Builders of low-voltage switchboards need a three-pole draw-out air circuit breaker for main feeders, supplied with the fixed frame that it rides in. It must carry the feeder's load, clear a fault by itself even when the control supply is dead, and close at a speed that doesn't depend on the operator. It must be able to open, reclose and open again with no more than the press of a button in between.

Fitters service it in front of live busbars. They move it between connected, test and disconnected with the door shut, then pull it forward and lift it off. It must not move while closed, and nobody may reach the busbar contacts while it is out.

It works indoors at up to 40 °C, to IEC 60947-2. The busbars arrive in two rows, 130 and 240 mm above the mounting surface, at 90 mm pitch; each takes a flat 50 mm bar end with M12 bolts 20 and 60 mm from its end. The base has four M10 points, 240 × 270 mm.

The maker builds switchgear in steel, copper and mouldings. Sheet parts larger than a hand get no press tool of their own, and nothing may need adjusting on site.

| Target | Value |
|---|---|
| Made a year | 3,000 |
| Rating | 1,600 A, 690 V, 50 Hz |
| Fault to be cleared | 55 kA at 415 V |
| Temperature rise at terminals | 70 K at most |
| Width × height × depth | 370 × 540 × 560 mm at most |
| Mass, complete / part lifted out | 70 / 45 kg at most |
| Hand force to make ready, move or draw out | 250 N at most |
| Time to make it ready by hand | 10 s at most |
| Isolating gap, test and disconnected | 14 mm at least |
| Mechanical life | 10,000 operations |
| Factory cost | €1,500 at most |

**Design reasoning**

Three load cases rule this design: 1,600 A for years, a 55 kA fault for milliseconds, and a fitter with 250 N in the hand. By the standard's factor of 2.2, the fault's first peak is 121 kA.

**Where the copper is narrowest**

Each pole runs from the upper blade through a spring-loaded cluster to a fixed bar, across the contacts, down flexible braids to the lower bar, and out through a second cluster. I aim for 3.5 A/mm² at the worst section.

One broad moving contact would be the simplest. But the force that blows a contact spot open grows with the square of its current, so six equal spots see a sixth of the total force that one spot would. I therefore take six separately sprung copper fingers, 8 mm thick, with an arcing finger in their middle. Beside its pin bore each finger keeps 9.9 × 8 = 79 mm²; six of them carry 3.4 A/mm². The cluster's 24 fingers have necks of 5.6 × 4 mm, which gives 3.0 A/mm².

A finger reaches from its tail, 45 mm below its pin, to its tip, 27 mm above. A fault pushes it away from the bars along its whole length, and the middle of that length lies 9 mm below the pin. So the push turns the tip onto its mate. In normal service a coil spring does this: 94 N at 21 mm gives 73 N at 27 mm.

The main tips are silver-nickel against silver-tin oxide. The arcing pair is tungsten-copper; it makes first and breaks last. Open, the main gap is 27 mm. The arc climbs into a chute with 14 steel splitters between two runners. That makes 15 gaps, and at roughly 25 V each they oppose the source with 375 V, against a phase peak of 339 V at 415 V. The first pole to clear meets up to 508 V, so it needs a current zero: to be tested, at 690 V too.

The poles sit in two compression-moulded BMC halves. Injection-moulded nylon would be quicker to make, but it melts beside an arc. The halves part through the trunnions of the moving contacts, so these simply drop in. Between chambers stand 12 mm of wall, with tongued joints against gas.

**47 J from a 250 N hand**

I allow 47 J for a closing onto a fault, an estimate still to be tested. A direct handle loses at once: 250 N at 165 mm radius through 44° is only 32 J, and the closing speed would be the operator's. So the handle charges a spring through a ratchet. The spring gives 36 N/mm and is squeezed from 18 to 54 mm, so its force rises from 650 to 1,950 N. An 18 mm crank does that in half a turn. Each stroke advances four of 37 tooth pitches, or 39°; five strokes pass dead centre, and the wheel then lands on a prop. Peak torque is about 26 Nm, or 160 N at the grip before friction.

The upper button frees the prop, and a cam throws a toggle just over centre, which closes all poles by one shaft. By then the spring has given only 40 J, so it must be stiffened unless tests show that this will do. The closing spring can then be charged again while separate springs stand ready to open the poles. That gives open-close-open, with no motor to pay for. A bought oil damper stops the opening stroke.

**A fault must not jam its own trip**

The closed toggle loads its latch with 1,750 N at 33 mm, or 58 Nm. At the fault's peak I estimate 4.3 times that. If the latch rested directly on the trip half-shaft, 79 mm away, that shaft would carry 3.1 kN. With friction of 0.1 at 5 mm radius and a 14 mm release arm, turning it would take 112 N, and my release spring starts with 90 N. So I put a catch between them. The latch pushes its rollers at a lever of only 4.8 mm, while its tail bears at about 40 mm. Turning the half-shaft then takes 36 N; the spring still has about 50 N at the end of its stroke.

That spring is held back by a magnet, until a short current pulse turns the magnet's flux aside. A small transformer round each lower bar supplies the trip unit, so protection needs no control supply. A Rogowski coil beside it measures the current.

Latch, catches, links, cam and pawls are small and wear on their edges, so they are fine-blanked from 16MnCr5, case hardened and ground in their bores. The 4 mm mechanism plates are larger than a hand, and are laser-cut from S235.

**Out through the door**

Six clusters press 24 fingers each with 39 N, 5.6 kN in all. Climbing the blades' 20° lead-in takes about 3 kN. A plain lever held to 250 N would need a hand path of 600 mm for the 50 mm of travel, in front of a shut door. An M18 × 1.5 screw needs 9 Nm, or 112 N on an 80 mm crank, and it holds itself. The crank stows inside the hollow screw. A guard locks it in while the contacts are closed, and between the three positions a lever holds the trip shaft turned.

Two latches then free the rails. Pulled right out, the breaker's centre of gravity hangs 127 mm in front of the lower wheels, and the upper wheels stand 88 mm behind these. At the 45 kg limit the four supports carry 1.7 kN together. Plain slides at friction 0.2 would need 340 N, which is over the limit, so each rail runs on two bought ball bearings.

The frame's side plates are 2.5 mm galvanised steel. A turret punch strikes their openings and rail guides with small tools, which respects the ban on large dies. As the breaker withdraws, two sprung shutters close over all six blades.

**Putting it together**

Sensors, bars and moving contacts go into the rear housing, which the front half closes. The mechanism is built from its left plate outward and bolted on; only then does the closing spring go in, captive on its rod. Chutes, clusters, steel cheeks, control plug, trip unit and cover follow, so the breaker is finished on the bench. Last it runs into its frame. Bearings, bushes, damper, microswitches, terminal blocks, dowels and screws are bought.

**Against the brief**

- Volume, 3,000 a year: to be confirmed in production. The processes are chosen for it, and large sheet parts need no dies of their own.
- Rating and temperature rise: to be tested at 40 °C, to IEC 60947-2. Blades and lower bars carry 2.7 A/mm² at their bolt holes. The braids reach 3.5 A/mm² even if counted as solid, and a braid holds less copper than its outline, so they miss my aim and I expect the hottest place there; they must become thicker before release.
- 55 kA at 415 V: to be tested.
- Size: met, at 328 × 488 × 504 mm over screw heads, buttons and blades, of 370 × 540 × 560 mm allowed. Disconnected, with the reset button out, it is 559 mm deep, which leaves 1 mm; the tolerances have still to be added up.
- Mass: estimated at 61 kg complete and 39 kg lifted out; to be weighed.
- Hand force: about 170 N charging and 112 N racking by calculation, and an estimated 50 N drawing out; to be tested.
- Making ready: five strokes, about 5 s at one a second; to be tested.
- Isolating gap: met when disconnected, with 33 mm against 14 mm. In test it is 17 mm on paper, to be tested. One turn of the screw moves the breaker about 1.7 mm there, so the interlock's test notch stands 34 mm out: at 32 mm, a fitter who stopped one turn short would have 13 mm and miss the 14 mm, but here he keeps about 15 mm. At 35 mm, one turn too many would carry the control strips past their wipers; at 34 mm they have 2.5 mm left. Two turns short, only 13 mm would remain, so how far off its notch the breaker can still close is to be tested; if it closes there, the notch needs steeper flanks.
- Life of 10,000 operations: to be tested.
- Busbars and base: met, with rows at 130 and 240 mm, 90 mm pitch, M12 holes 20 and 60 mm from the bar ends, and M10 points at 240 × 270 mm.
- No adjusting on site: not shown; the play in latch and contacts must be worked out.
- Cost: not costed. Hand charging, laser-cut plates and identical left and right cheeks serve it.

Some weak spots stay open. In the test position the shutters have made only 19 of their 41 mm, and the breaker itself bars the way to the blades; if a test finger passes it, they must close sooner. The release magnet's hold is calculated, and depends on clean, lapped faces; it must be measured, and the magnet enlarged if it slips. Once fired by a fault, the release locks the breaker out until a reset button is pressed home. Reclosing then takes two presses, where the brief allows one, so after a fault that need is missed. Before release I ask the buyer whether this lock-out may stay; if not, the opening poles must push the release home themselves, by a linkage that has still to be worked out. If the breaker closes onto a fault without a control supply, the trip unit must first charge itself: I estimate 35 ms before it trips on three poles, but 105 ms on one. Before release the contacts must be proved to carry 55 kA for that long; if they fail, the transformers need larger cores, which takes room in the sensor cases. Neither of these changes is in the model yet: it still has the lock-out with its reset button and the smaller cores.

design.py (build123d, millimetres) builds the pieces and their assembly, and ends with product, the parts list, where each made piece names the folder of its shop programs. Its other words: bodies: what moves as one, the first standing still; joins: how the copies of a body hold; joints: a tree, each at 0 in the pose drawn; stops: copies that meet at the end of a range; loops: pins that close a linkage; couples: gears, screws, belts and cables; followers: pushed along until they touch; springs: their two ends; cables: drawn only; order: each copy with the way it comes from, and how far; show: about six seconds of the product at work; stands: false if it is held, hung or bolted down; mounted: what a wall, door or bench holds; yearly: how many are made in a year; spec: the ratings, loads, sizes and flows of such a product; drives: what moves each axis; tools: tool points with their payload; harnesses: wires and cables with their ends, holds and runs, cut to length; fills: oil, gas, sand, potting or vacuum in a vessel, not drawn. Part 1 of 7:

FILE: design.py
"""Three-pole draw-out air circuit breaker, 1600 A, 690 V, in its guide frame: connected, open, discharged."""

import math
from collections import defaultdict
from contextlib import contextmanager
from functools import cache
from itertools import pairwise

from build123d import *


def spot(centre, radius, angle):
    """The point at that radius and angle from the centre."""
    return centre[0] + radius * math.cos(math.radians(angle)), centre[1] + radius * math.sin(math.radians(angle))


def heading(start, end):
    return math.degrees(math.atan2(end[1] - start[1], end[0] - start[0]))


def meet(a, reach_a, b, reach_b, side):
    """Where two links from a and b are pinned together, left (1) or right (-1) of the line between them."""
    span = math.dist(a, b)
    return spot(a, reach_a, heading(a, b) + side * math.degrees(math.acos((reach_a**2 + span**2 - reach_b**2) / (2 * reach_a * span))))


def swung(point, angle, about=(0, 0)):
    return spot(about, math.dist(about, point), heading(about, point) + angle)


def seen_from(origin, *points):
    return [(p[0] - origin[0], p[1] - origin[1], *p[2:]) for p in points]


# Pairs are (y, z) in side view, (x, z) on the front and (x, y) in plan. Angles in side view run from the rear upward.
O = (0, 0)
SIDES = (1, -1)
DRAFT = 0.5
PRESS = 0.03  # a dowel's seat is reamed so much under it

# Guide frame
FRAME_X, FRAME_T, FRAME_REAR = 160, 2.5, 355
WALL_X = FRAME_X - FRAME_T
FRAME_FRONT_Z, FRAME_EAR_Z, FRAME_REAR_Z = 458, 488, 423
FOOT_X, FOOT_Y = 131, (-8, 322)
FOOT_STUD_X, FOOT_STUD_Y = 142, (5, 160, 305)
BASE_HOLES = [(x, y) for x in (-120, 120) for y in (30, 300)]  # M10 into the switchboard
BASE_TAB = 28  # the feet reach under each of them
PADLOCK_TAB_X, PADLOCK_TAB_Y, PADLOCK_TAB_TOP = (-12, 47), 20, 24.5
STEP_Y, STEP_H, STEP_SLOPE = (52, 82), 10, 50  # the top of the step that is folded across the floor pan
LANCE_L, LANCE_PITCH = 38, 56
HOOK_Y = [26 + k * LANCE_PITCH for k in range(5)]
LEDGE_Y = [52 + k * LANCE_PITCH for k in range(5)]
HOOK_ROOT, HOOK_L, HOOK_W, HOOK_STEP, LEDGE_L = 239.5, 23, 34.5, 8.5, 9.25
GLIDE_Z, GLIDE_TOP, GLIDE_H = 134, (25, 3, 1), 1.5  # the embossed pads: length, width and corner of the top
MEMBER_Y, MEMBER_T, MEMBER_SCREW = 118, 2, (140, 476)
CAM_PLATE_T, CAM_PLATE_RIVETS = 10, [(160, 78), (170, 67), (208, 72), (218, 61)]
EARTH_AT = (132, 368)
EARTH_LEAF_W, EARTH_LEAF_T, EARTH_TINES, EARTH_CLAMP_T = 60, 0.8, 6, 3  # one leaf on each side: 96 mm2 in all
EARTH_RIVETS = [spot(EARTH_AT, s * 4.5, 90) for s in SIDES]
REAR_WALL_Y, MASK_Y, BRACE_Y, SPRING_WELL = 325, 299.6, 368, 2
REAR_WALL_SCREWS = [(337, 30), (337, 347), (337, 392)]
REAR_WALL_TABS = (65, 373)

# Rails
RAIL_X, RAIL_Z, RAIL_OUT, RAIL_TAIL = (151.8, 155.8), (117.5, 228.7), 220, 336
RAIL_PLAY = 0.6  # under the upper wheel: ledge, stud and rail stray 0.45 together
LEDGE_ROOT = RAIL_Z[0] - FRAME_T / 2
GUIDE_NUT, GUIDE_NUT_D, GUIDE_NUT_AF, GUIDE_NUT_Z = (65, 145), 8, 14, (-8.5, -6)
WHEEL_D, WHEEL_BORE, WHEEL_W, WHEEL_RACE = 21, 12, 5, 14.9  # ball bearings 6801
RAIL_WHEELS = [(22, RAIL_Z[0] - WHEEL_D / 2), (110, RAIL_Z[1] + WHEEL_D / 2 + RAIL_PLAY)]  # under the rail and over it: they carry the overhanging breaker
WHEEL_SHANK, LATCH_PEG_D = 7, 6  # the ends of their studs
RAIL_LATCH, RAIL_LATCH_X, RAIL_LATCH_LIFT = (2, RAIL_WHEELS[0][1]), (147.6, 150.1), 15
RAIL_LATCH_STOP, RAIL_LATCH_POST, RAIL_LATCH_EYE_D = spot(RAIL_LATCH, 13, 90), (18, 144), 8
RAIL_LATCH_EYE = spot(RAIL_LATCH_POST, 30, 203)
SUPPORT_STUDS, SUPPORT_D = [(125, 190), (255, 190)], 16
SUPPORT_FLANGE, SUPPORT_FLANGE_T, SUPPORT_PLAY, SLOT_MOUTH_Z = 22, 1.2, 0.15, 208  # each stud holds its rail between a collar and a flange

# Control terminals
WAY_PITCH, BAY_PITCH = 4.2, 68
TERMINAL_BLOCKS = [(BAY_PITCH / 2, 16), (1.5 * BAY_PITCH, 16), (-1.5 * BAY_PITCH - 6 * WAY_PITCH, 4)]  # middle, ways
WAY_X = [x + (k - (ways - 1) / 2) * WAY_PITCH for x, ways in TERMINAL_BLOCKS for k in range(ways)]
TERMINAL_Z, TERMINAL_PIN_Y, TERMINAL_PEG_Y, END_CAP_SCREW, END_CAP_T = 436, 82, 65, (67, 441), 3
END_CAP_PEG, END_CAP_PEG_D, END_CAP_PEG_PLAY = spot(END_CAP_SCREW, 16, -90), 3, 0.2  # through the side plate into the carrier
PLUG_Z, PLUG_DECK, PLUG_RIM, PLUG_Y, PLUG_SCREWS, PLUG_HOLE_L = 427, 423.5, 408, (70, 139), [(82, 414), (112, 414)], 14
STRIP_FRONT, STRIP_TAIL_Y, WIPER_Y = 94, 134, 98  # while a strip is fed, in the test position too, all of it lies under the carrier
WIPER_W, WIPER_T, STRIP_T, TANG_SLOT, TANG_PIN, TANG_L = 2.2, 0.4, 0.6, 1.6, 1.2, 10
PLINTH_W, PLINTH_H, STRIP_SLOT, STRIP_PIN = 2.6, 3, 1.2, 1  # each strip stands on a plinth of its own: 8 of creepage from way to way
BARRIER_T, BARRIER_Y = 1.2, (69, 138)  # between the ways
BARRIER_X = sorted({round(x + (k - ways / 2) * WAY_PITCH, 1) for x, ways in TERMINAL_BLOCKS for k in range(ways + 1)})

# Current path
POLE_PITCH = 90
POLES = {"L1": -POLE_PITCH, "L2": 0, "L3": POLE_PITCH}
BAR_W, BAR_T, UPPER_Z, LOWER_Z, BAR_END = 50, 16, 240, 130, 282
CONTACT_W, HORN_TIP_W = 60, 20  # the upper bar, its tip and the braids' flange span all seven fingers
TERMINALS = [(x, z) for x in POLES.values() for z in (LOWER_Z, UPPER_Z)]
BLADE_Y, BLADE_BEVEL, BLADE_ANGLE = (302, 450), 2, 20
ANGLE_T, ANGLE_X, ANGLE_BOLT, ANGLE_SCREW = 2.5, (-15, 15), 13.5, 28  # the stainless angle that holds each bar
ANGLE_Y = {"lower": 230, "upper": 256, "blade": 345}  # where its back bears
BAR_BOLTS = {name: [(x, y + (ANGLE_BOLT if name == "blade" else -ANGLE_BOLT)) for x in ANGLE_X] for name, y in ANGLE_Y.items()}
UPPER_FRONT, LOWER_FRONT, TIP_T, FLANGE_T, HORN_T = 222, 208, 3, 14, 3
FINGER_T, FINGER_PITCH = 8, 8.2
FINGER_X = [k * FINGER_PITCH for k in range(-3, 4)]  # six main fingers, and the arcing finger in their middle
CARRIER_PIVOT, CARRIER_EYE, FINGER_PIVOT = (198, 140), (172, 200), (209, 213)  # as closed; a finger is pinned nearer its tip than its tail, so a fault current's loop presses the tip on
FINGER_SEAT, FINGER_TAIL, FINGER_WIPE, FINGER_BORE, FINGER_BOSS = (184, 234), (209, 168), 8.5, 8.1, 18
FINGER_BACK = UPPER_FRONT - 2 * TIP_T
FINGER_FRONT = 2 * FINGER_TAIL[0] - FINGER_BACK
FINGER_LIP, CARRIER_HALF, HOOD_R, HOOD_END = -2.4, 37.6, 105, 103.5  # the carrier fills its chamber, and its hood runs under a lip of the housing
CARRIER_LEG = [(0, -12), (-8, -11, 6), (-18, 24, 6)]  # the front edge of its legs, from the trunnions
ARCING_Z, TIP_H = 262, 10  # the mains wipe 4 and the arcing finger 7, so it parts when they are 2 apart
SENSOR_AT, WINDING_AT, BRAID_D = (256, 133), (-17, -21.6), 7
FLANGE_LAP = 20  # the flange lies so far under the lower bar, and stands as far out of it for the braids
SENSOR_DEPTH, SENSOR_WALL, SENSOR_NECK, ROGOWSKI_BUILD = 24.5, 1.5, (18, -57), 0.8
ROGOWSKI_GAP = (0.5, 6.5, -7, -3.5)  # between the coil's first and last turn
SENSOR_SLEEVE, SENSOR_RESIN = 5, 0.034  # the case is potted under vacuum with so many litres of epoxy, and the lid is bedded in the resin
CORE_BAR, WINDING_L, WINDING_W, WINDING_BORE = 3.5, 52, 14, 7  # the thin bar saturates, and so limits the supply winding's current
HEADER_Z, HEADER_PITCH, HEADER_POST, HEADER_TAIL = -51, 2.5, 0.8, 3.4  # the JST XA header on each sensor's lid
HEADER, HEADER_H, HEADER_MOUTH, HEADER_DEPTH = (13.9, 8), 7, (12.5, 6.6), 5
SENSOR_PINS = [((k - 1.5) * HEADER_PITCH, HEADER_Z) for k in range(4)]
CLUSTER_MID, CLUSTER_SPAN = 9.5, 43  # between the fingers' two contact lines
CLUSTER_T, CLUSTER_SEAT, CLUSTER_X = 4, 18.5, [(k - 2.5) * FINGER_PITCH for k in range(6)]  # a spring and two fingers at each place
CAGE_X, CAGE_Y, CAGE_Z, CAGE_T, CAGE_BEAM, SPACER_L = 24.8, (1, 15), 32, 2.5, 4, 14
CAGE_RIB = (4.5, 6.5)  # thick, high: each beam bears six springs
CAGE_SCREWS = [(SPACER_L / 2, -6), (SPACER_L / 2, 6)]
SPACER_HALF, CLUSTER_FLOAT = 12, 0.9  # the fingers follow a blade that is 1.5 high or low

# Pole housing and arc chutes
HOUSING_X, HOUSING_Z = 137, (42, 400)
HOUSING_FRONT, HOUSING_SPLIT, HOUSING_REAR, HOUSING_WALL = 135, CARRIER_PIVOT[0], 262, 6
CHAMBER_W, CHAMBER_FLOOR, CHAMBER_R, DUCT_Z, ROOF_FALL = 78, 96, 3, (50, 88), 3
CHAMBER_RIB_Z, CHAMBER_RIB_T = 296, 8  # across the front of each chamber; it encloses the earthed screws of the cheeks and the outer plate
BOLT_X, BOLT_Z = POLE_PITCH / 2, (70, 310, 385)
BOLT_SLEEVE = (7.4, 6.1, 126)  # outside, bore, length: insulates the bolts that pass between the chutes
COUPLER_SLOT, COUPLER_RECESS = (9, 149.5, 195), 7.5  # width, bottom, top; the recess takes the pole arms' eyes
CHEEK_X, CHEEK_REAR, CHEEK_SOLE = 140, 268, 24  # out of its frame, the breaker stands on the cheeks
CHEEK_SCREWS = [(165, 49), (146, CHAMBER_RIB_Z), (146, 380), (240, 49), (240, 86)]
HAND_HOLD_Y, HAND_HOLD_Z, HAND_HOLD_BAR, SLING_Y = (146, 228), (HOUSING_Z[1] - 1, 422), 9, 165  # above the housing, so that fingers go through; a hook seats over the centre of gravity
CHUTE_Y, CHUTE_H, CHUTE_SCREW, CHUTE_LUG, CHUTE_NUT_Z = 205.5, 132, 59, 14, 374
BAFFLE, BAFFLE_H, BAFFLE_RIB, PLENUM = (69, 86.4), 16, 5, 4
LID_T, LID_ROOF, LID_SCREWS = 6, 2, [(x, y) for x in (-24, 24) for y in (-46.7, 46.7)]
SPLITTER_T, SPLITTER_PITCH, SPLITTER_H, SPLITTER_TOP = 2, 5.4, 75, 20
SPLITTER_Y = [(k - 7.5) * SPLITTER_PITCH for k in range(16)]  # the outer two are the runners

# Shutter
RACK_TRAVEL, RACK_TEST = 50, 34  # in test, one turn of the screw either way keeps the isolating gap and the control strips' contact
SHUTTER_MID, SHUTTER_FACE, SHUTTER_T = (296.15, (UPPER_Z + LOWER_Z) / 2), -0.15, 3
SHUTTER_LINK, SHUTTER_LINK_X, PUSHER_X = 80, 143.8, (137.5, 143.5)
PUSHER_PIN = (275, 7)  # y, and z from the middle
SHUTTER_PIN = PUSHER_PIN[1] + math.sqrt(SHUTTER_LINK**2 - (SHUTTER_MID[0] - PUSHER_PIN[0]) ** 2)
SHUTTER_TRAVEL = SHUTTER_PIN - PUSHER_PIN[1] - math.sqrt(SHUTTER_LINK**2 - (SHUTTER_MID[0] - PUSHER_PIN[0] + RACK_TRAVEL) ** 2)
SHUTTER_POSTS = [(x, z) for x in (-126.5, 126.5) for z in (-27, 27)]
PUSHER_NECK = 282
HASP_X, HASP_T, HASP_GAP, HASP_R, HASP_HOLE = -35, 3.2, 0.6, 8, 6.5  # a lug on each plate, between the middle clusters and their barrier
HASP_EYE = (-13, LOWER_Z - SHUTTER_MID[1] - 10)  # from the shutter's middle: shut, both eyes line up for a 6 mm padlock

# Stored-energy mechanism
PLATE_IN, PLATE_OUT, OUTER_PLATE_X, PLATE_REAR = 25, 29, (94, 98), 127
OUTER_PLATE_SCREWS = [(116, 70), (114, CHAMBER_RIB_Z)]
SHAFT_D, BUSH_D, PIN_D, ROD_D, POST_D = 20, 23, 8, 10, 4
BUSH_L, BOSS_D = 10, 28  # a welded boss backs each bush for its whole length
RUN = 0.06  # a running fit's play, off the shaft
CAM_SHAFT, POLE_SHAFT, LATCH_SHAFT = (30, 126), (101, 180), (36, 228)
TRIP_SHAFT, CLOSE_SHAFT, FLAG_SHAFT, TIE_ROD = (-13, 166), (-13, 221), (10, 283), (108, 280)
LINK_T, LINK_W, INNER_X, OUTER_X = 4, 14, (4.2, -8.2), (8.4, -12.4)  # left faces of the paired links
TOGGLE_LINK, TOGGLE_OPEN, TOGGLE_SHUT, ROLLER_D = 43, -66.9, -28, 22  # shut, it is 4 degrees past centre
TOGGLE_SWING = TOGGLE_SHUT - TOGGLE_OPEN
LATCH_PIN = spot(LATCH_SHAFT, 33, 243)
KNEE, KNEE_SHUT = spot(LATCH_PIN, TOGGLE_LINK, TOGGLE_OPEN), spot(LATCH_PIN, TOGGLE_LINK, TOGGLE_SHUT)
POLE_CRANK = 25
TOGGLE_PIN = meet(POLE_SHAFT, POLE_CRANK, KNEE, TOGGLE_LINK, 1)
LATCH_SWING = 32.5  # so far that the cam's nose passes under the roller while the poles stay open
LATCH_PIN_FREE = swung(LATCH_PIN, -LATCH_SWING, LATCH_SHAFT)
KNEE_FREE = meet(LATCH_PIN_FREE, TOGGLE_LINK, TOGGLE_PIN, TOGGLE_LINK, -1)
COUPLER_PIN, COUPLER_L, OPENING_PIN = spot(POLE_SHAFT, 32, -44), 44, spot(POLE_SHAFT, 24, 120)
CARRIER_PIN = meet(CARRIER_PIVOT, math.dist(CARRIER_PIVOT, CARRIER_EYE), COUPLER_PIN, COUPLER_L, -1)
CARRIER_OPEN = heading(CARRIER_PIVOT, CARRIER_PIN) - heading(CARRIER_PIVOT, CARRIER_EYE)
FINGER_PIN = swung(FINGER_PIVOT, CARRIER_OPEN, CARRIER_PIVOT)
LATCH_STOP_R, LATCH_STOP_ANGLE = 26, 100
HUMP, HUMP_R, KICKER_D = (27, 2), 10, 12  # the upper links' humps rest on the kicker; a trip drags them under it, which folds the toggle
KICK = HUMP_R + KICKER_D / 2 + 0.05
HUMP_SHUT, HUMP_FREE = (spot(pin, math.hypot(*HUMP), heading(pin, knee) + heading(O, HUMP)) for pin, knee in ((LATCH_PIN, KNEE_SHUT), (LATCH_PIN_FREE, KNEE_FREE)))
KICKER = meet(HUMP_FREE, KICK, HUMP_SHUT, KICK, 1)
ARM_EYE_R = 9
OPENING_X = [k * (POLE_PITCH - 3) for k in (-1, 0, 1)]  # the outer opening springs hang beside the inner arms, clear of the outer plate
OPENING_HOOK, OPENING_GROOVE_D, OPENING_GROOVE_W = 8.5, 8.5, 2.3  # the coils end so far from the pin's middle, over the arms' eyes; the other hook lies in the tie rod's groove
PLATE_SPACERS = [spot(LATCH_SHAFT, LATCH_STOP_R, LATCH_STOP_ANGLE), (60, 60), (60, 320)]
CAM_T, CAM_RISE, KEY_ANGLE, KEY_W, KEY_L, KEY_FLOOR = 8, (200, 306), 180, 6, 20, 6.5
RATCHET_X, RATCHET_TEETH, RATCHET_TIP, RATCHET_ROOT, FIRST_TOOTH = (35.2, 47.2, 55.2), 37, 34, 30.5, -40
TOOTH = 360 / RATCHET_TEETH
STROKES, STROKE_TEETH, LOST_MOTION, HANDLE_SWING = 5, 4, 3.5, 44
STROKE = STROKE_TEETH * TOOTH
CHARGED = 197  # from the last stroke the spring, well past dead centre, runs the cam on to the prop
PAWL_PIVOT, PAWL_POST = spot(O, 44, -32), (2, 17)  # the pivot, with the tooth's face at 0 degrees
DRIVE_PAWL_AT, HOLD_PAWL_AT, DRIVE_PAWL_LIFT = FIRST_TOOTH - LOST_MOTION, FIRST_TOOTH + 10 * TOOTH, 3.6
DRIVE_PAWL = spot(CAM_SHAFT, math.hypot(*PAWL_PIVOT), heading(O, PAWL_PIVOT) + DRIVE_PAWL_AT)
HOLD_PAWL = spot(CAM_SHAFT, math.hypot(*PAWL_PIVOT), heading(O, PAWL_PIVOT) + HOLD_PAWL_AT)
STOP_PIN_CHARGED = spot(CAM_SHAFT, 23, 165)
STOP_PIN = swung(STOP_PIN_CHARGED, -CHARGED, CAM_SHAFT)
PROP_X, PROP_SWING, PROP_LEAN = (32.5, 37.5), 5, 20
HUB_X, PAWL_ARM_X, LEVER_X, HANDLE_STOP, HANDLE_ANCHOR = (55.3, 87.9), (55.3, 60.3), (74, 80), spot(CAM_SHAFT, 28, -20), (54, 81)
HANDLE_TAIL = swung(meet(CAM_SHAFT, 39.5, HOLD_PAWL, ROD_D, -1), -HANDLE_SWING, CAM_SHAFT)  # lands on the pawl rod at the end of each stroke
GRIP_W, GRIP_TOP, GRIP_WALL, GRIP_PINS = 24.8, 305, 3.2, [(9, 185), (-28, 280)]
SPRING_ANCHOR, SPRING_X, CRANK_R, CRANK_X, CRANK_FLATS, CLOSING_SPRING_L = (87, 325), 116, 18, (99.7, 111.7), 15, 150
SPRING_ANGLE = heading(CAM_SHAFT, SPRING_ANCHOR)
CRANK_PIN = spot(CAM_SHAFT, -CRANK_R, SPRING_ANGLE)
TRUNNION_T, TRUNNION_D, TRUNNION_SLOT, SEAT_T = 16, 36, (8.8, 22.4, 3.2), 4
ROD_SHOULDER = math.dist(CRANK_PIN, SPRING_ANCHOR) - TRUNNION_T / 2 - CLOSING_SPRING_L - SEAT_T
ROD_T, ROD_BUSH_D = 8, 14
ROD_KEEPER = math.dist(CRANK_PIN, SPRING_ANCHOR) + TRUNNION_T / 2 + 2.2  # a cross pin behind the trunnion keeps the spring captive on its rod
RELEASE_SWING, RELEASE_ARM, RELEASE_T, RELEASE_FLATS, RELEASE_X, SOLENOID_LEVER_X = 24, 14, 6, 8, -24.8, -44
NOTCH_R = 0.5
TRIP_NOTCHES, CLOSE_NOTCHES = [(x - NOTCH_R, x + LINK_T + NOTCH_R) for x in INNER_X], [(PROP_X[0] - NOTCH_R, PROP_X[1] + NOTCH_R)]
SWITCH_NOSE, SWITCH_PRESSED = spot(POLE_SHAFT, 24, 100), 1.75
SWITCH_TILT = -15  # the switches and their cams lean back, tabs to the rear, so that the receptacles clear the swinging closing spring
SWITCH_AT = swung((SWITCH_NOSE[0] - 6.3, SWITCH_NOSE[1] + 17), SWITCH_TILT, POLE_SHAFT)
SWITCH_SCREWS = [swung((SWITCH_AT[0] + s * 11.1, SWITCH_AT[1] + s * 5.15), SWITCH_TILT, SWITCH_AT) for s in SIDES]

# Opening damper, bought: the middle pole's arms spend the 7.6 J of each opening in its oil, and come to rest as its button lands on its case
DAMPER_D, DAMPER_PITCH, DAMPER_L, DAMPER_ROD, DAMPER_STROKE, DAMPER_ANGLE = 20, 1.5, 48, 6, 10, 60
DAMPER_BUTTON, DAMPER_NUT = (18, 6), (24, 6)  # across, thick
DAMPER_FACE, DAMPER_WAY = spot(COUPLER_PIN, -ARM_EYE_R - DAMPER_BUTTON[1] - 0.05, DAMPER_ANGLE), (0, *spot(O, 1, DAMPER_ANGLE))
DAMPER_BLOCK, DAMPER_BLOCK_W, DAMPER_BLOCK_T, DAMPER_BLOCK_HOLES = spot(DAMPER_FACE, -24, DAMPER_ANGLE), 35, 15, (-11, 11)
DAMPER_SCREWS = [spot(DAMPER_BLOCK, across, DAMPER_ANGLE - 90) for across in DAMPER_BLOCK_HOLES]

# Second latch stage: the latch's leaning face throws the catch off by its rollers, and only the catch's long tail bears on the trip shaft
LATCH_R, LATCH_FACE_AT, LATCH_LEAN, LATCH_BITE = 43.5, 220, 45, 1.5
CATCH_SHAFT, CATCH_JOURNAL, CATCH_BUSH_D, CATCH_SEAT = spot(LATCH_SHAFT, 51.3, 204), 6, 8, 10
CATCH_NOSE_R, CATCH_PIN_D, CATCH_PIN_END = 5.5, 5, OUTER_X[0] + LINK_T + 0.2  # the rollers, and the pin that they turn on
CATCH_IDLE = 2  # degrees between its tail and the trip shaft, which so can always turn back
LATCH_FACE, LATCH_THRUST = spot(LATCH_SHAFT, LATCH_R - LATCH_BITE, LATCH_FACE_AT), LATCH_FACE_AT - 90 + LATCH_LEAN
CATCH_NOSE = spot(LATCH_FACE, CATCH_NOSE_R + 0.02, LATCH_THRUST)
CATCH_SWING = heading(CATCH_SHAFT, CATCH_NOSE) - heading(CATCH_SHAFT, meet(CATCH_SHAFT, math.dist(CATCH_SHAFT, CATCH_NOSE), LATCH_SHAFT, LATCH_R + CATCH_NOSE_R + 0.02, -1))
TRIP_FACING, CLOSE_FACING = heading(TRIP_SHAFT, CATCH_SHAFT) + RELEASE_SWING, heading(CLOSE_SHAFT, LATCH_SHAFT) + RELEASE_SWING  # once a shaft is turned, its notches face the tails squarely

# Return springs: the post that moves, and its anchor
RETURN_SPAN, HOOKED_PIN = 28, PIN_D + 0.8  # on a plain pin, the hook's wire lies outside it
RETURN_POSTS = {
    "trip": (spot(TRIP_SHAFT, RELEASE_ARM, 0), 90),
    "close": (spot(CLOSE_SHAFT, RELEASE_ARM, 0), 75),
    "prop": (spot(LATCH_SHAFT, 45, 251), -17),
    "drive pawl": (spot(DRIVE_PAWL, math.hypot(*PAWL_POST), heading(O, PAWL_POST) + DRIVE_PAWL_AT - DRIVE_PAWL_LIFT), 164),
    "hold pawl": (spot(HOLD_PAWL, math.hypot(*PAWL_POST), heading(O, PAWL_POST) + HOLD_PAWL_AT), 166),
}
POST = {name: post for name, (post, _) in RETURN_POSTS.items()}
RETURN_X = {"trip": -33.2, "close": -33.2, "latch": -20.7, "catch": -15.3, "prop": 40.1, "hold pawl": 39.5, "drive pawl": 63.5, "handle": 86}
ANCHOR = {name: spot(post, RETURN_SPAN, angle) for name, (post, angle) in RETURN_POSTS.items()}
LATCH_SPAN, CATCH_SPAN = 73, 31
POST |= {"latch": spot(LATCH_SHAFT, 20, 15), "catch": (-28, 205)}
ANCHOR |= {"latch": spot(POST["latch"], LATCH_SPAN, 84), "catch": spot(POST["catch"], CATCH_SPAN, -38)}

# Indicators
FLAG_R, CONTACT_FLAG_PIN, SPRING_FLAG_PIN = 45, spot(FLAG_SHAFT, 42, 12), spot(FLAG_SHAFT, 24, 196)
FLAG_WEBS = {"contact": ((-13, -10.6), (0.2 - PLATE_IN, -0.1)), "spring": ((17.1, 19.5), (0.1, PLATE_IN - 0.2))}  # web and hub, along x
ECCENTRIC, ECCENTRIC_X = spot(CAM_SHAFT, 4.2, 281), (16.5, 19.5)
COUNTER_SCREWS, COUNTER_BACK = [(8, 319), (18, 319)], -4
COUNTER_FINGER, COUNTER_FINGER_R, COUNTER_STROKE = (3, 315), 3, 4  # on the spring flag: it presses the counter's plunger at each closing
COUNTER_PLUNGER = (sum(FLAG_WEBS["spring"][0]) / 2, COUNTER_FINGER[1])
POSITION_PIVOT, POSITION_CAM, POSITION_CAM_R, POSITION_WEB = (22, 60), spot(O, 7.5, 130), 21, 33

# Ready flag: its spring lifts it into the window, unless the snail, the turned trip shaft or the closed toggle holds it down
READY_WEB, READY_HUB, READY_R, READY_SWING, READY_ARM_W, FEELER_R = (16.3, 19.3), (13.6, PLATE_IN - 0.2), 70, 10, 6, 2
SNAIL_R, SNAIL_LIFT, SNAIL_CLIFF, SNAIL_TOP = 30, 16.4, 27 - CHARGED, 210 - CHARGED  # its cliff passes once the spring is over centre
READY_PIN_AT, READY_PIN_X = heading(TRIP_SHAFT, LATCH_SHAFT) + RELEASE_SWING / 2, sum(READY_WEB) / 2
CHARGE_FEELER = spot(CAM_SHAFT, SNAIL_R + FEELER_R, 20)
TRIP_FEELER = swung(spot(spot(TRIP_SHAFT, 25, READY_PIN_AT), POST_D / 2 + FEELER_R + 0.4, READY_PIN_AT - 90), -RELEASE_SWING, TRIP_SHAFT)
TOGGLE_FEELER = spot(KNEE_SHUT, LINK_W / 2 + FEELER_R + 0.1, 63)
READY_CROOK = swung(KICKER, READY_SWING, LATCH_SHAFT)  # stops on the kicker
POST["ready"] = spot(LATCH_SHAFT, 13, 95)
ANCHOR["ready"] = spot(POST["ready"], RETURN_SPAN, 0)
RETURN_X["ready"] = (READY_WEB[1] + PLATE_IN) / 2

# Racking drive
RACK_SHAFT, RACK_SCREW_D, RACK_PITCH, RACK_TURNS, RACK_PLAY = (84, 90), 18, 1.5, 42, 0.1
RACK_CRANK, RACK_IN, FORK_IN = 33, -40, -53  # the angles from plumb, when connected
RACK_TO_TEST, RACK_SWING = (math.degrees(math.asin((out + RACK_PLAY) / RACK_CRANK + math.sin(math.radians(RACK_IN)))) - RACK_IN for out in (RACK_TEST, RACK_TRAVEL))
RACK_PIN = spot(RACK_SHAFT, RACK_CRANK, RACK_IN - 90)
FORK_SLOPES = [math.tan(math.radians(a)) for a in (FORK_IN, FORK_IN + RACK_SWING)]
RACK_DROP = RACK_TURNS * RACK_PITCH / (FORK_SLOPES[1] - FORK_SLOPES[0])  # of the screw, under the shaft
RACK_SCREW, NUT_Y = (83, RACK_SHAFT[1] - RACK_DROP), [RACK_SHAFT[0] + RACK_DROP * slope for slope in FORK_SLOPES]
RACK_STOP = spot(spot(RACK_SHAFT, RACK_CRANK, RACK_IN + RACK_SWING - 90), 14.05, RACK_IN + RACK_SWING - 10)
RACK_CRANK_X, FORK_X = (140.5, 146.5), (65, 71)  # cranks and pins stay inside the rails, so the breaker lifts out between them
RACK_PIN_D, RACK_PIN_SHANK, RACK_PIN_COLLAR = 10, 12, (15, 0.5)  # the shank fills the crank and is welded to it
RACK_CRANK_T, RACK_CRANK_PIN = RACK_CRANK_X[1] - RACK_CRANK_X[0], 2.5
THRUST_BLOCK_Y, THRUST_BLOCK_W, THRUST_BLOCK_HOLES, THRUST_BORE = (-7, 31), 30, (-13, 13), RACK_SCREW_D + 0.1
THRUST_SCREWS = [(y, RACK_SCREW[1] + dz) for y in THRUST_BLOCK_Y for dz in THRUST_BLOCK_HOLES]
NUT_D, NUT_GUIDE_T, NUT_STUB_D, FORK_SLOT = 26, 4, 10, (25, 44)
NUT_GUIDE_X, NUT_GUIDE_SCREWS = OUTER_PLATE_X[0] - THRUST_BLOCK_W - NUT_GUIDE_T, THRUST_SCREWS[:3]
RACK_SCREW_Y, RACK_THREAD_Y, RACK_SOCKET, RACK_BORE, RACK_FLATS = (-20, 127), 36.5, (12.1, 16), 14, 15  # the socket: across flats, depth
RACK_MOUTH_D, RACK_MOUTH_L, RACK_MOUTH_ANGLE = 14.2, 3.2, 20  # leads the crank's O-ring in
RACK_COLLAR_D, RACK_COLLAR_Y = 21, (THRUST_BLOCK_Y[0] + 5.25, THRUST_BLOCK_Y[1] - 5.25)

# Hand crank: it lies straight in the hollow racking screw. Pulled out, its hexagon drives the screw, and arm and grip fold square
HAND_CRANK_R, HAND_CRANK_OUT, HAND_CRANK_FOLD, ELBOW_Y = 80, 175, 90, 110
WRIST_Y, SHANK_AF, SHANK_END = ELBOW_Y - HAND_CRANK_R, 12, RACK_SCREW_Y[0] + RACK_SOCKET[1] + HAND_CRANK_OUT
CRANK_ARM_T, CRANK_ARM_W, KNUCKLE_PIN, CRANK_STOP_T = 5, 10, 4, 3
KNUCKLE_SLOT, KNUCKLE_FLOOR = CRANK_ARM_T + 0.4, CRANK_ARM_W / 2 + 0.05  # the arm's end, and then its edge, stop on the slot's floor
CRANK_GRIP_D, CRANK_NECK_D, CRANK_COLLAR = 11.8, 8, (15, 2.5)  # the collar stops on the screw, and the guard rises in front of it
CRANK_RING, CRANK_RING_Y = (9.5, 1.5), RACK_SCREW_Y[0] + 6  # an O-ring in the socket keeps the crank stowed
KNOB_BACK, KNOB_THREAD = -27, (6, 10.5)  # the knob is unscrewed before the cover comes off

# The crank's knob in the racking panel
KNOB_D, KNOB_FACE, KNOB_HOLE = 16, -40.4, 18
KNOB_TAB, KNOB_TAB_AT, KNOB_TAB_T = (23, 10), (11, 0), 3.5  # the oval that it is pulled out by

# Interlocks
ROCKER_T, ROCKER_GAP = 3, 4  # the three levers, and how far they stand off their plates
INTERLOCK_X, INTERLOCK_PIVOT, INTERLOCK_CAM_R, NOSE_R = -PLATE_OUT - ROCKER_GAP - ROCKER_T, (34, 102), 30, 5
INTERLOCK_HUB, INTERLOCK_PIN_X = (INTERLOCK_X - 12, INTERLOCK_X + ROCKER_T + 0.2), INTERLOCK_X - 6.5
TRIP_PIN = spot(TRIP_SHAFT, RELEASE_ARM, 180)
TRIP_PIN_UP = swung(TRIP_PIN, -RELEASE_SWING, TRIP_SHAFT)
INTERLOCK_IDLE = 0.3  # between its pad and the trip pin
INTERLOCK_SWING = 180 - math.degrees(math.asin((TRIP_PIN[1] - INTERLOCK_IDLE - INTERLOCK_PIVOT[1]) / math.dist(INTERLOCK_PIVOT, TRIP_PIN_UP))) - heading(INTERLOCK_PIVOT, TRIP_PIN_UP)
INTERLOCK_NOSE = swung(meet(INTERLOCK_PIVOT, 39, RACK_SHAFT, INTERLOCK_CAM_R + NOSE_R, -1), INTERLOCK_SWING, INTERLOCK_PIVOT)
GUARD_X, GUARD_PIVOT, GUARD_TAB, GUARD_W, GUARD_SWING, GUARD_CAM_TURN = OUTER_PLATE_X[1] + ROCKER_GAP, (66, 80), (-24.5, 51), 10, 2, 150
GUARD_ELBOW = (-12, GUARD_TAB[1])
GUARD_WAY = heading(GUARD_PIVOT, GUARD_ELBOW)
GUARD_STOP = swung(spot(spot(GUARD_PIVOT, 60, GUARD_WAY), (GUARD_W + POST_D) / 2, GUARD_WAY - 90), -GUARD_SWING, GUARD_PIVOT)
INHIBIT_X, INHIBIT_PIVOT, INHIBIT_PIN, INHIBIT_W, INHIBIT_SWING = ROCKER_GAP - PLATE_IN, (18, 180), spot(KNEE, (LINK_W + POST_D) / 2, 190), 9, 10
INHIBIT_WAY = heading(INHIBIT_PIVOT, INHIBIT_PIN) + INHIBIT_SWING
INHIBIT_STOP = spot(spot(INHIBIT_PIVOT, 17, INHIBIT_WAY), (INHIBIT_W + POST_D) / 2, INHIBIT_WAY + 90)
POST |= {"interlock": (50, 104), "guard": spot(GUARD_PIVOT, 45, GUARD_WAY), "inhibit": (8.5, 175)}
ANCHOR |= {"interlock": spot(POST["interlock"], RETURN_SPAN, 86), "guard": spot(POST["guard"], 30, GUARD_WAY - 90), "inhibit": spot(POST["inhibit"], RETURN_SPAN, 258)}
RETURN_X |= {"interlock": INTERLOCK_X - 3.1, "guard": GUARD_X + ROCKER_T + 3.1, "inhibit": INHIBIT_X + ROCKER_T + 2.8}

# Where clips, keys and heads sit along their shafts
PAWL_CLIPS = (RATCHET_X[1] - 1.15, RATCHET_X[2] + 0.1)
LATCH_CLIPS = (-PLATE_OUT - 1.1, PLATE_OUT + 0.05, PROP_X[0] - 1.15, PROP_X[1] + 0.1)
HALF_SHAFT_CLIPS = (PLATE_IN - 1.15, PLATE_OUT + 0.1)
FLAG_CLIPS = (-PLATE_OUT - 0.8, PLATE_OUT + 0.05)
GRIPS = {"Short pin": 16.4, "Flag pin": 18.6, "Long pin": 24.8}
KEY_X, SLEEVE_BORE = (-CAM_T / 2, RATCHET_X[0]), SHAFT_D + 1
BUTTON_GROOVE = (4.55, 5.3)

# Front cover
FACE_Y, SHOULDER_Y, COVER_REAR, COVER_WALL = -40, 48, 68, 3
NOSE_X, NOSE_Z, SHOULDER_X, SHOULDER_Z, SHOULDER_R = 136.8, (40.5, 380.5), CHEEK_X + COVER_WALL + 0.3, (27, 429), 8
COVER_SCREWS, COVER_CRANK_GAP = [(62, 106), (62, 340)], (50, 96)
VENTS, VENT_PITCH = 44, 6
RATING_SEAT, LABEL_DEPTH = (-124, 124, 383, 407), 0.3  # the shallow seat of the rating plate
POCKET_X, POCKET_Z = (63.5, 90.5), (78, 321)
POCKET_RIM = [(4, 93), (4, 118), (8, 122), (8, 230), (-6, 300), (-6, POCKET_Z[1] + 4)]  # the rear edge of its walls
BULGE_X, BULGE_R, BULGE_AT = (-41, 99), 58, (4, CAM_SHAFT[1])
WINDOWS = [(-31, -5, 276, 290), (5, 31, 276, 290), (5, 31, 312, 326), (13, 25, 231, 244)]  # contacts, spring, counter, ready
BUTTON_X, BUTTON_STROKE, COLLAR_HOLE, COLLAR_FLOOR = -20, 6, 22.3, 1.5
BUTTONS = {"close": CLOSE_SHAFT[1] + RELEASE_ARM, "open": TRIP_SHAFT[1] + RELEASE_ARM}
TRIP_PLATE = (-126, -42, 45, 376)
TRIP_PLATE_SCREWS = [(x, z) for x in (-113, -53) for z in (57, 365)]

# Trip unit
UNIT, UNIT_FACE, UNIT_BACK, UNIT_WALL = (-120.7, -45.3, 68, 319), -38.7, -4, 2.2
UNIT_SCREWS = [(x, z) for x in (-100, -66) for z in (62, 325)]
BRACKET_SCREWS = [(11, 83), (11, 309)]
BOARD, BOARD_R, BOARD_Y, BOARD_T = (UNIT[0] + 3.2, UNIT[1] - 3.2, UNIT[2] + 4, UNIT[3] - 4), 2, -30, 1.6
BOARD_SCREWS = [(-110, 79), (-56, 79), (-110, 308), (-56, 308), (-95, 128), (-95, 214)]
DISPLAY, RESET_BUTTON, MENU_KEY, TEST_SOCKET = (-82, 260.5), (-83, 302), (-82, 236), (-82, 93)
SOCKET_W, SOCKET_H, SOCKET_SLOT, SOCKET_FLOOR = 58, 7, (52, 2), 3  # the test socket
SMALL_KEYS = [(x, 104) for x in (-107, -86, -56)]
KEY_TRAVEL, PILL_D, PILL_T = 0.8, 4, 0.5
SETTING_Z, SETTING_LEFT, SETTING_SEAT, SEAT_PLAY = (189, 169, 149), -118.5, 0.6, (0.2, 0.5)  # the rows of the setting field, each sunk in a seat
LABEL_T, RATING_LABEL, SETTING_LABEL, SPARE_ROW_W = 0.5, (47, 9), (10, 16), 21
RATING_LABEL_AT, SETTING_LABELS = (SETTING_LEFT + RATING_LABEL[0] / 2, 207), [(SETTING_LEFT + SETTING_LABEL[0] / 2, z) for z in SETTING_Z]
DIALS = {"overload dial": (-100, SETTING_Z[0]), "short-time dial": (-100, SETTING_Z[1]), "delay dial": (-60, SETTING_Z[1])}
DIAL_D, DIAL_STEPS, DIAL_PLATE, DIAL_PLATE_T = 6, 10, SETTING_LABEL[1], 1
CURVE_SWITCH, CURVE_SWITCH_TRAVEL = (-85, 167), 3  # short-time delay fixed, or falling with the current
LAMPS, STATE_LAMPS = [(-75, z) for z in (156, 176, 196)], [(x, 219) for x in (-107, -101)]
DISPLAY_ROWS = (-13.5, 13.5)  # of its pins
SOCKET_GROUPS, SOCKET_PITCH = [(-70, 122), (-70, 226)], 12  # JST PH: sensors; solenoid and auxiliary supply
SENSOR_SOCKETS, (COIL_SOCKET, SUPPLY_SOCKET) = ([(x, z + k * SOCKET_PITCH) for k in rows] for (x, z), rows in zip(SOCKET_GROUPS, ((-1, 0, 1), (-0.5, 0.5))))  # behind the board

# Flux-shift release: the magnet in the armature holds it on core and yoke against its spring, until the coil's pulse turns the flux aside
# With annealed steel and bare, lapped pole faces it holds 200 N against the spring's 90; 140 N with a hot magnet and faces 0.03 apart
SOLENOID, PLUNGER_STROKE = (-42.5, 38.5, TRIP_SHAFT[1] - RELEASE_ARM), BUTTON_STROKE  # the middle of the pole faces, from which its lengths count
YOKE_D, YOKE_L, YOKE_BORE = 26, 35, 22
YOKE_MOUTH_D, YOKE_MOUTH_L, YOKE_MOUTH_ANGLE = 22.5, 0.7, 20  # leads the yoke over the coil and its leads, and onto the core
LEAD_NOTCH_W, LEAD_NOTCH_FLOOR, LEAD_X = 4, -7.8, -9.6  # the coil's leads lie in a notch of the rear flanges, and the yoke slides over them
CORE_D, CORE_L, CORE_BORE, CORE_DEPTH, CORE_NECK = 15, 43, 8, 39, 31
MAGNET_D, MAGNET_BORE, MAGNET_T, GLUE_LINE = 20, 8.2, 2, 0.1  # the glue takes up the tolerances: the pole piece is set flush with the armature's rim on a flat
POLE_NOSE, POLE_L, SHUNT_GAP = 1.5, 4.5, 0.6  # the flux crosses the gap round the pole piece, when the coil drives it from the core
CUP_DEPTH = POLE_L + GLUE_LINE + MAGNET_T
BOBBIN_Y, BOBBIN_D, BOBBIN_FLANGE, BOBBIN_ROOT, COIL_D = (0.5, CORE_NECK), 17.3, 1.2, 0.3, 20.8
COIL_TURNS, COIL_WIRE, COIL_OHMS = 1000, 0.18, 40
ARMATURE_L, ARMATURE_GROOVE, ARMATURE_NECK, ARMATURE_FLANGE = 18, (-16.3, -10), 9, 19
PLUNGER_D, PLUNGER_SEAT, PLUNGER_TIP, PLUNGER_TAIL = 5, 6, -34, 9
SOLENOID_BRACKET_T, SOLENOID_FOOT, SOLENOID_BRACKET_HOLES = 2, (7, 23), [(9, 11), (9, 19)]  # the foot lies beside the yoke
SOLENOID_BRACKETS = {1: -ARMATURE_L - PLUNGER_STROKE, -1: CORE_L}  # the way each foot points, and where its leg bears
SOLENOID_SCREWS = [(SOLENOID[1] + leg + way * y, SOLENOID[2] + way * z) for way, leg in SOLENOID_BRACKETS.items() for y, z in SOLENOID_BRACKET_HOLES]

RESET_D, RESET_HOLE, RESET_FRONT, RESET_ROD, RESET_BEND = 12, 13, -43, 6, 9
RESET_FINGER = (SOLENOID[0] - 8.5, SOLENOID[1] + sum(ARMATURE_GROOVE) / 2)
RESET_AXIS = (-PLATE_OUT - RESET_ROD / 2 - 0.15, RESET_FINGER[1] - PLUNGER_STROKE / 2)
RESET_WAY, RESET_ARM_Z = heading(RESET_AXIS, RESET_FINGER), RESET_BUTTON[1] + 2
RESET_NOTCH = RESET_AXIS[1] + (RESET_BUTTON[0] - RESET_AXIS[0]) * math.tan(math.radians(RESET_WAY))
RESET_PATH = [(*RESET_FINGER, SOLENOID[2] - 6), (*RESET_FINGER, 168), (*RESET_AXIS, 183), (*RESET_AXIS, RESET_ARM_Z), (*spot(RESET_AXIS, 60, RESET_WAY), RESET_ARM_Z)]

RESET_BEARING_W, RESET_FOOT = 9, 2.4
RESET_SCREWS = [(RESET_AXIS[1] + 10, z) for z in (192, RESET_ARM_Z - RESET_BEND - RESET_BEARING_W / 2)]

# Bought: rubber grommet
GROMMET_HOLE, GROMMET_T, GROMMET_BORE, GROMMET_OD, GROMMET_F = 20, 2, 15, 25, 2

# Bought: nylon P-clips, by the bundle that they grip
CLAMP_T, CLAMP_W, CLAMP_LEGS, CLAMP_BEND, CLAMP_HOLE = 1.2, 10, 2.6, 1, 4.4
CLAMP_REACH, CLAMP_WASHER = 8, 0.8  # from the screw to the bundle's side; the washer's thickness

# Wiring; a clip's place is that of its screw
GROMMETS = {"sensors": (-102, 86), "release": (-71, 178), "supply": (-102, 238)}
UNIT_CLAMPS = {"sensors": (-91.5, 108), "release": (-93, 187.5), "supply": (-92.5, 262)}  # on the bracket, inside the trip unit
DUCT_CLAMPS, DUCT_CLAMP_Y, DUCT_BOSS_D = {"L1": (-101, 66), "L2": (-26, 72), "L3": (64, 72)}, 208, 10  # on bosses of the rear housing
SENSOR_CLAMP, SUPPLY_CLAMPS, SWITCH_CLAMPS = (90, 51), [(65, 362), (65, 276)], [(111, 296), (111, 362)]  # on the cheeks
PIGTAIL_CLAMPS, SUPPLY_TAIL_CLAMP, PLUG_BOSS_D = {"left": [(-46, 100), (-16, 100)], "right": [(46, 100)]}, (-110, 97), 7.5  # on bosses under the control plug
CLAMP_PILOT, CLAMP_PILOT_L = 2.4, 7  # for their tapping screws
INLINE_PLUG = (88, 110, 394)  # where each cheek's lead meets its pigtail: over the spring rod's stroke, and under the 24 V wires
SWITCH_WAYS, SUPPLY_WAYS = {"left": (1, 2, 3), "right": (5, 6, 7)}, (33, 34, 35, 36)  # of the control terminals
SWITCH_FOIL_T = 0.5  # between each switch's terminals and the earthed cheek
BOND_SCREW, BOND_LUG_T = (90, 300), 0.7  # the earth bond, from the left mechanism plate to the left cheek
TOOTHED_WASHER, WASHER_TEETH = (10, 5.3, 0.6), 8  # DIN 6797 A: outside, bore, thickness

# Bought: V3 microswitch
SWITCH_L = 27.8  # body length
SWITCH_H = 15.9  # body height
SWITCH_T = 10.3  # body thickness
SWITCH_HOLE = 3.1  # mounting holes
SWITCH_HX = 22.2  # holes' distance along the body
SWITCH_HY = 10.3  # holes' distance across the body
SWITCH_PLUNGER = 6.3  # plunger's place along the body, from its middle
SWITCH_FREE = 10.75  # plunger's top above the body's middle, free
SWITCH_TAB = 4.8  # width of the push-on terminals
SWITCH_TAB_T = 0.5  # terminals' thickness
SWITCH_TAB_L = 8  # terminals' length
SWITCH_COMMON = -9  # the common terminal's place along the body
SWITCH_TABS = (4.5, -1.5)  # the other two terminals' places across it

# Bought: circlip DIN 471
CIRCLIP_T = 1.2  # ring thickness
CIRCLIP_LUG = 4  # height of the lugs, across the ring
CIRCLIP_B = 2.6  # ring's width opposite the gap
CIRCLIP_HOLE = 2  # plier holes
CIRCLIP_WIDE = 4  # width of a lug, along the ring
CIRCLIP_GROOVE = 19  # groove diameter
CIRCLIP_GAP = 3.6  # gap between the lugs, fitted

COIL_SPRINGS = {  # wire, outside, active coils, free length, fitted length, ends
    "Closing spring": (5.6, 32, 15, 168, CLOSING_SPRING_L, "closed"),  # 650 to 1,950 N: 47 J
    "Opening spring": (2, 13, 23, 63.5, round(math.dist(OPENING_PIN, TIE_ROD) - OPENING_HOOK - ROD_D / 2, 2), "hooks"),
    "Contact spring": (1.2, 6.4, 10, 25.3, 21.6, "closed"),  # 73 N at each main tip when closed, 40 N at the arcing tip
    "Cluster spring": (1.5, 7.5, 5, 16.8, CAGE_Z - CLUSTER_SEAT, "closed"),  # 39 N at each contact; 30 to 48 N on a blade that is 1.5 off
    "Guard spring": (0.5, 5, 16, 17, round(math.dist(POST["guard"], ANCHOR["guard"]) - POST_D), "hooks"),
    "Handle spring": (1.1, 11, 17, 22, round(math.dist(HANDLE_STOP, HANDLE_ANCHOR) - (HOOKED_PIN + POST_D) / 2, 2), "hooks"),
    "Return spring": (0.6, 5, 20, 19, RETURN_SPAN - POST_D, "hooks"),
    "Latch spring": (1.2, 7.6, 34, 55, LATCH_SPAN - POST_D, "hooks"),  # 32 to 58 N: folds the toggle and sets the latch
    "Catch spring": (0.8, 5, 18, 20.5, CATCH_SPAN - POST_D, "hooks"),
    "Shutter spring": (1, 11.5, 24, 115, REAR_WALL_Y + SPRING_WELL - PUSHER_NECK, "closed"),
    "Button spring": (0.8, 13, 4, 20, 14, "closed"),
    "Plunger spring": (1.3, 7.6, 18, 44, CORE_DEPTH - PLUNGER_TAIL, "closed"),  # 90 N held, 52 N fired
}


# ---------------------------------------------------------------- sketches and features


def rect(u0, u1, v0, v1, r=0):
    with BuildSketch() as sketch:
        with Locations(((u0 + u1) / 2, (v0 + v1) / 2)):
            if r:
                RectangleRounded(abs(u1 - u0), abs(v1 - v0), r)
            else:
                Rectangle(abs(u1 - u0), abs(v1 - v0))
    return sketch.sketch


def rects(width, height, *centres, r=0):
    with BuildSketch() as sketch:
        with Locations(*centres):
            if r:
                RectangleRounded(width, height, r)
            else:
                Rectangle(width, height)
    return sketch.sketch


def discs(diameter, *centres):
    with BuildSketch() as sketch:
        with Locations(*centres):
            Circle(diameter / 2)
    return sketch.sketch


def hexagon(across_flats):
    with BuildSketch() as sketch:
        RegularPolygon(across_flats / 2, 6, major_radius=False)
    return sketch.sketch


def outline(*corners):
    """A polygon; a corner's third number is its radius."""
    points = [c[:2] for c in corners]
    if sum(a[0] * b[1] - a[1] * b[0] for a, b in zip(points, points[1:] + points[:1])) < 0:
        points.reverse()
    with BuildSketch() as sketch:
        Polygon(*points, align=None)
        for corner in corners:
            if len(corner) > 2:
                fillet(sketch.vertices().sort_by_distance((*corner[:2], 0))[0], corner[2])
    return sketch.sketch


def lobe(a, radius_a, b, radius_b):
    """Two circles and their tangents: a lever, a link or a slot."""
    way, spread = heading(a, b), math.degrees(math.acos((radius_a - radius_b) / math.dist(a, b)))
    with BuildSketch() as sketch:
        with BuildLine():
            far = ThreePointArc(*[spot(b, radius_b, way + k) for k in (-spread, 0, spread)])
            near = ThreePointArc(*[spot(a, radius_a, way + k) for k in (spread, 180, -spread)])
            Line(far @ 1, near @ 0)
            Line(near @ 1, far @ 0)
        make_face()
    return sketch.sketch


def slot(a, b, width):
    return lobe(a, width / 2, b, width / 2)


def arc_slot(centre, start, sweep, width):
    with BuildSketch() as sketch:
        with BuildLine(mode=Mode.PRIVATE):
            path = CenterArc(centre, math.dist(centre, start), heading(centre, start), sweep)
        SlotArc(path, width)
    return sketch.sketch


def band(inner, outer, start, end):
    """Part of a ring about the origin."""
    with BuildSketch() as sketch:
        with BuildLine():
            rim = CenterArc(O, outer, start, end - start)
            bore = CenterArc(O, inner, end, start - end)
            Line(rim @ 1, bore @ 0)
            Line(bore @ 1, rim @ 0)
        make_face()
    return sketch.sketch


def bent(thickness, radius, *path):
    """The section of a sheet along its middle line, with that inside radius in each bend."""
    ways = [heading(a, b) for a, b in zip(path, path[1:])]
    edges = {1: [], -1: []}
    for point, before, after in zip(path, ways[:1] + ways, ways + ways[-1:]):
        turn = (after - before + 180) % 360 - 180
        for side in SIDES:
            corner = spot(point, thickness / 2 / math.cos(math.radians(turn / 2)), before + turn / 2 + 90 * side)
            edges[side].append((*corner, radius + thickness * (turn * side < 0)) if abs(turn) > 0.01 else corner)
    return outline(*edges[1], *edges[-1][::-1])


def turned(angle, sketch):
    return sketch.rotate(Axis.Z, angle)


def prism(axis, start, end, *sketches, draft=0):
    """The sketches extruded along x (drawn in y, z), y (x, z) or z (x, y); with draft they shrink toward the end."""
    plane, sense = {"x": (Plane.YZ, 1), "y": (Plane.XZ, -1), "z": (Plane.XY, 1)}[axis]
    way, solids = (end - start) * sense, []
    for face in [face for sketch in sketches for face in sketch.faces()]:
        solid = Solid.extrude_taper(face, (0, 0, abs(way)), draft) if draft else Solid.extrude(face, (0, 0, way))
        solids.append(solid if solid.center().Z * way > 0 else solid.mirror(Plane.XY))
    return [plane.offset(sense * start).location * solid for solid in solids]


def pad(axis, start, end, *sketches, draft=0):
    add(prism(axis, start, end, *sketches, draft=draft))


def cut(axis, start, end, *sketches, draft=0):
    add(prism(axis, start, end, *sketches, draft=draft), mode=Mode.SUBTRACT)


def pocket(axis, start, end, radius, *sketches, draft=0):
    """A cut whose floor is blended into its walls."""
    floor, along = -1 if end > start else 0, getattr(Axis, axis.upper())
    add([room.fillet(radius, room.edges().group_by(along)[floor]) for room in prism(axis, start, end, *sketches, draft=draft)], mode=Mode.SUBTRACT)


def trim(axis, start, end, *sketches, draft=0):
    add(prism(axis, start, end, *sketches, draft=draft), mode=Mode.INTERSECT)


def spindle(axis, start, *steps, edge=0.4):
    """A turned body: each step is a diameter and where it ends; both ends are chamfered."""
    points, at = [], start
    for diameter, end in steps:
        points += [(at, diameter / 2), (end, diameter / 2)]
        at = end
    lead, first, last = math.copysign(edge, at - start), points[0][1], points[-1][1]
    section = outline((start, 0), (start, first - edge), (start + lead, first), *points[1:-1], (at - lead, last), (at, last - edge), (at, 0))
    plane, about = {"x": (Plane.XY, Axis.X), "y": (Plane.YZ, Axis.Y), "z": (Plane.ZX, Axis.Z)}[axis]
    revolve(plane * section, about)


CLIPS = {4: (9, 0.7), 6: (12, 0.7), 7: (14, 0.9), 8: (16, 1)}  # DIN 6799, by groove: outside, thickness


def grooved(diameter, groove, *starts):
    """Steps of a spindle with a clip's groove at each place."""
    return [step for at in starts for step in ((diameter, at), (groove, at + CLIPS[groove][1] + 0.05))]


def flatted(diameter, across, angle=0):
    return turned(angle, discs(diameter, O) & rects(2 * diameter, across, O))


def keyway():
    return turned(KEY_ANGLE, rect(0, 12.8, -KEY_W / 2, KEY_W / 2))  # DIN 6885


def keyed_bore():
    return discs(SHAFT_D, O) + keyway()
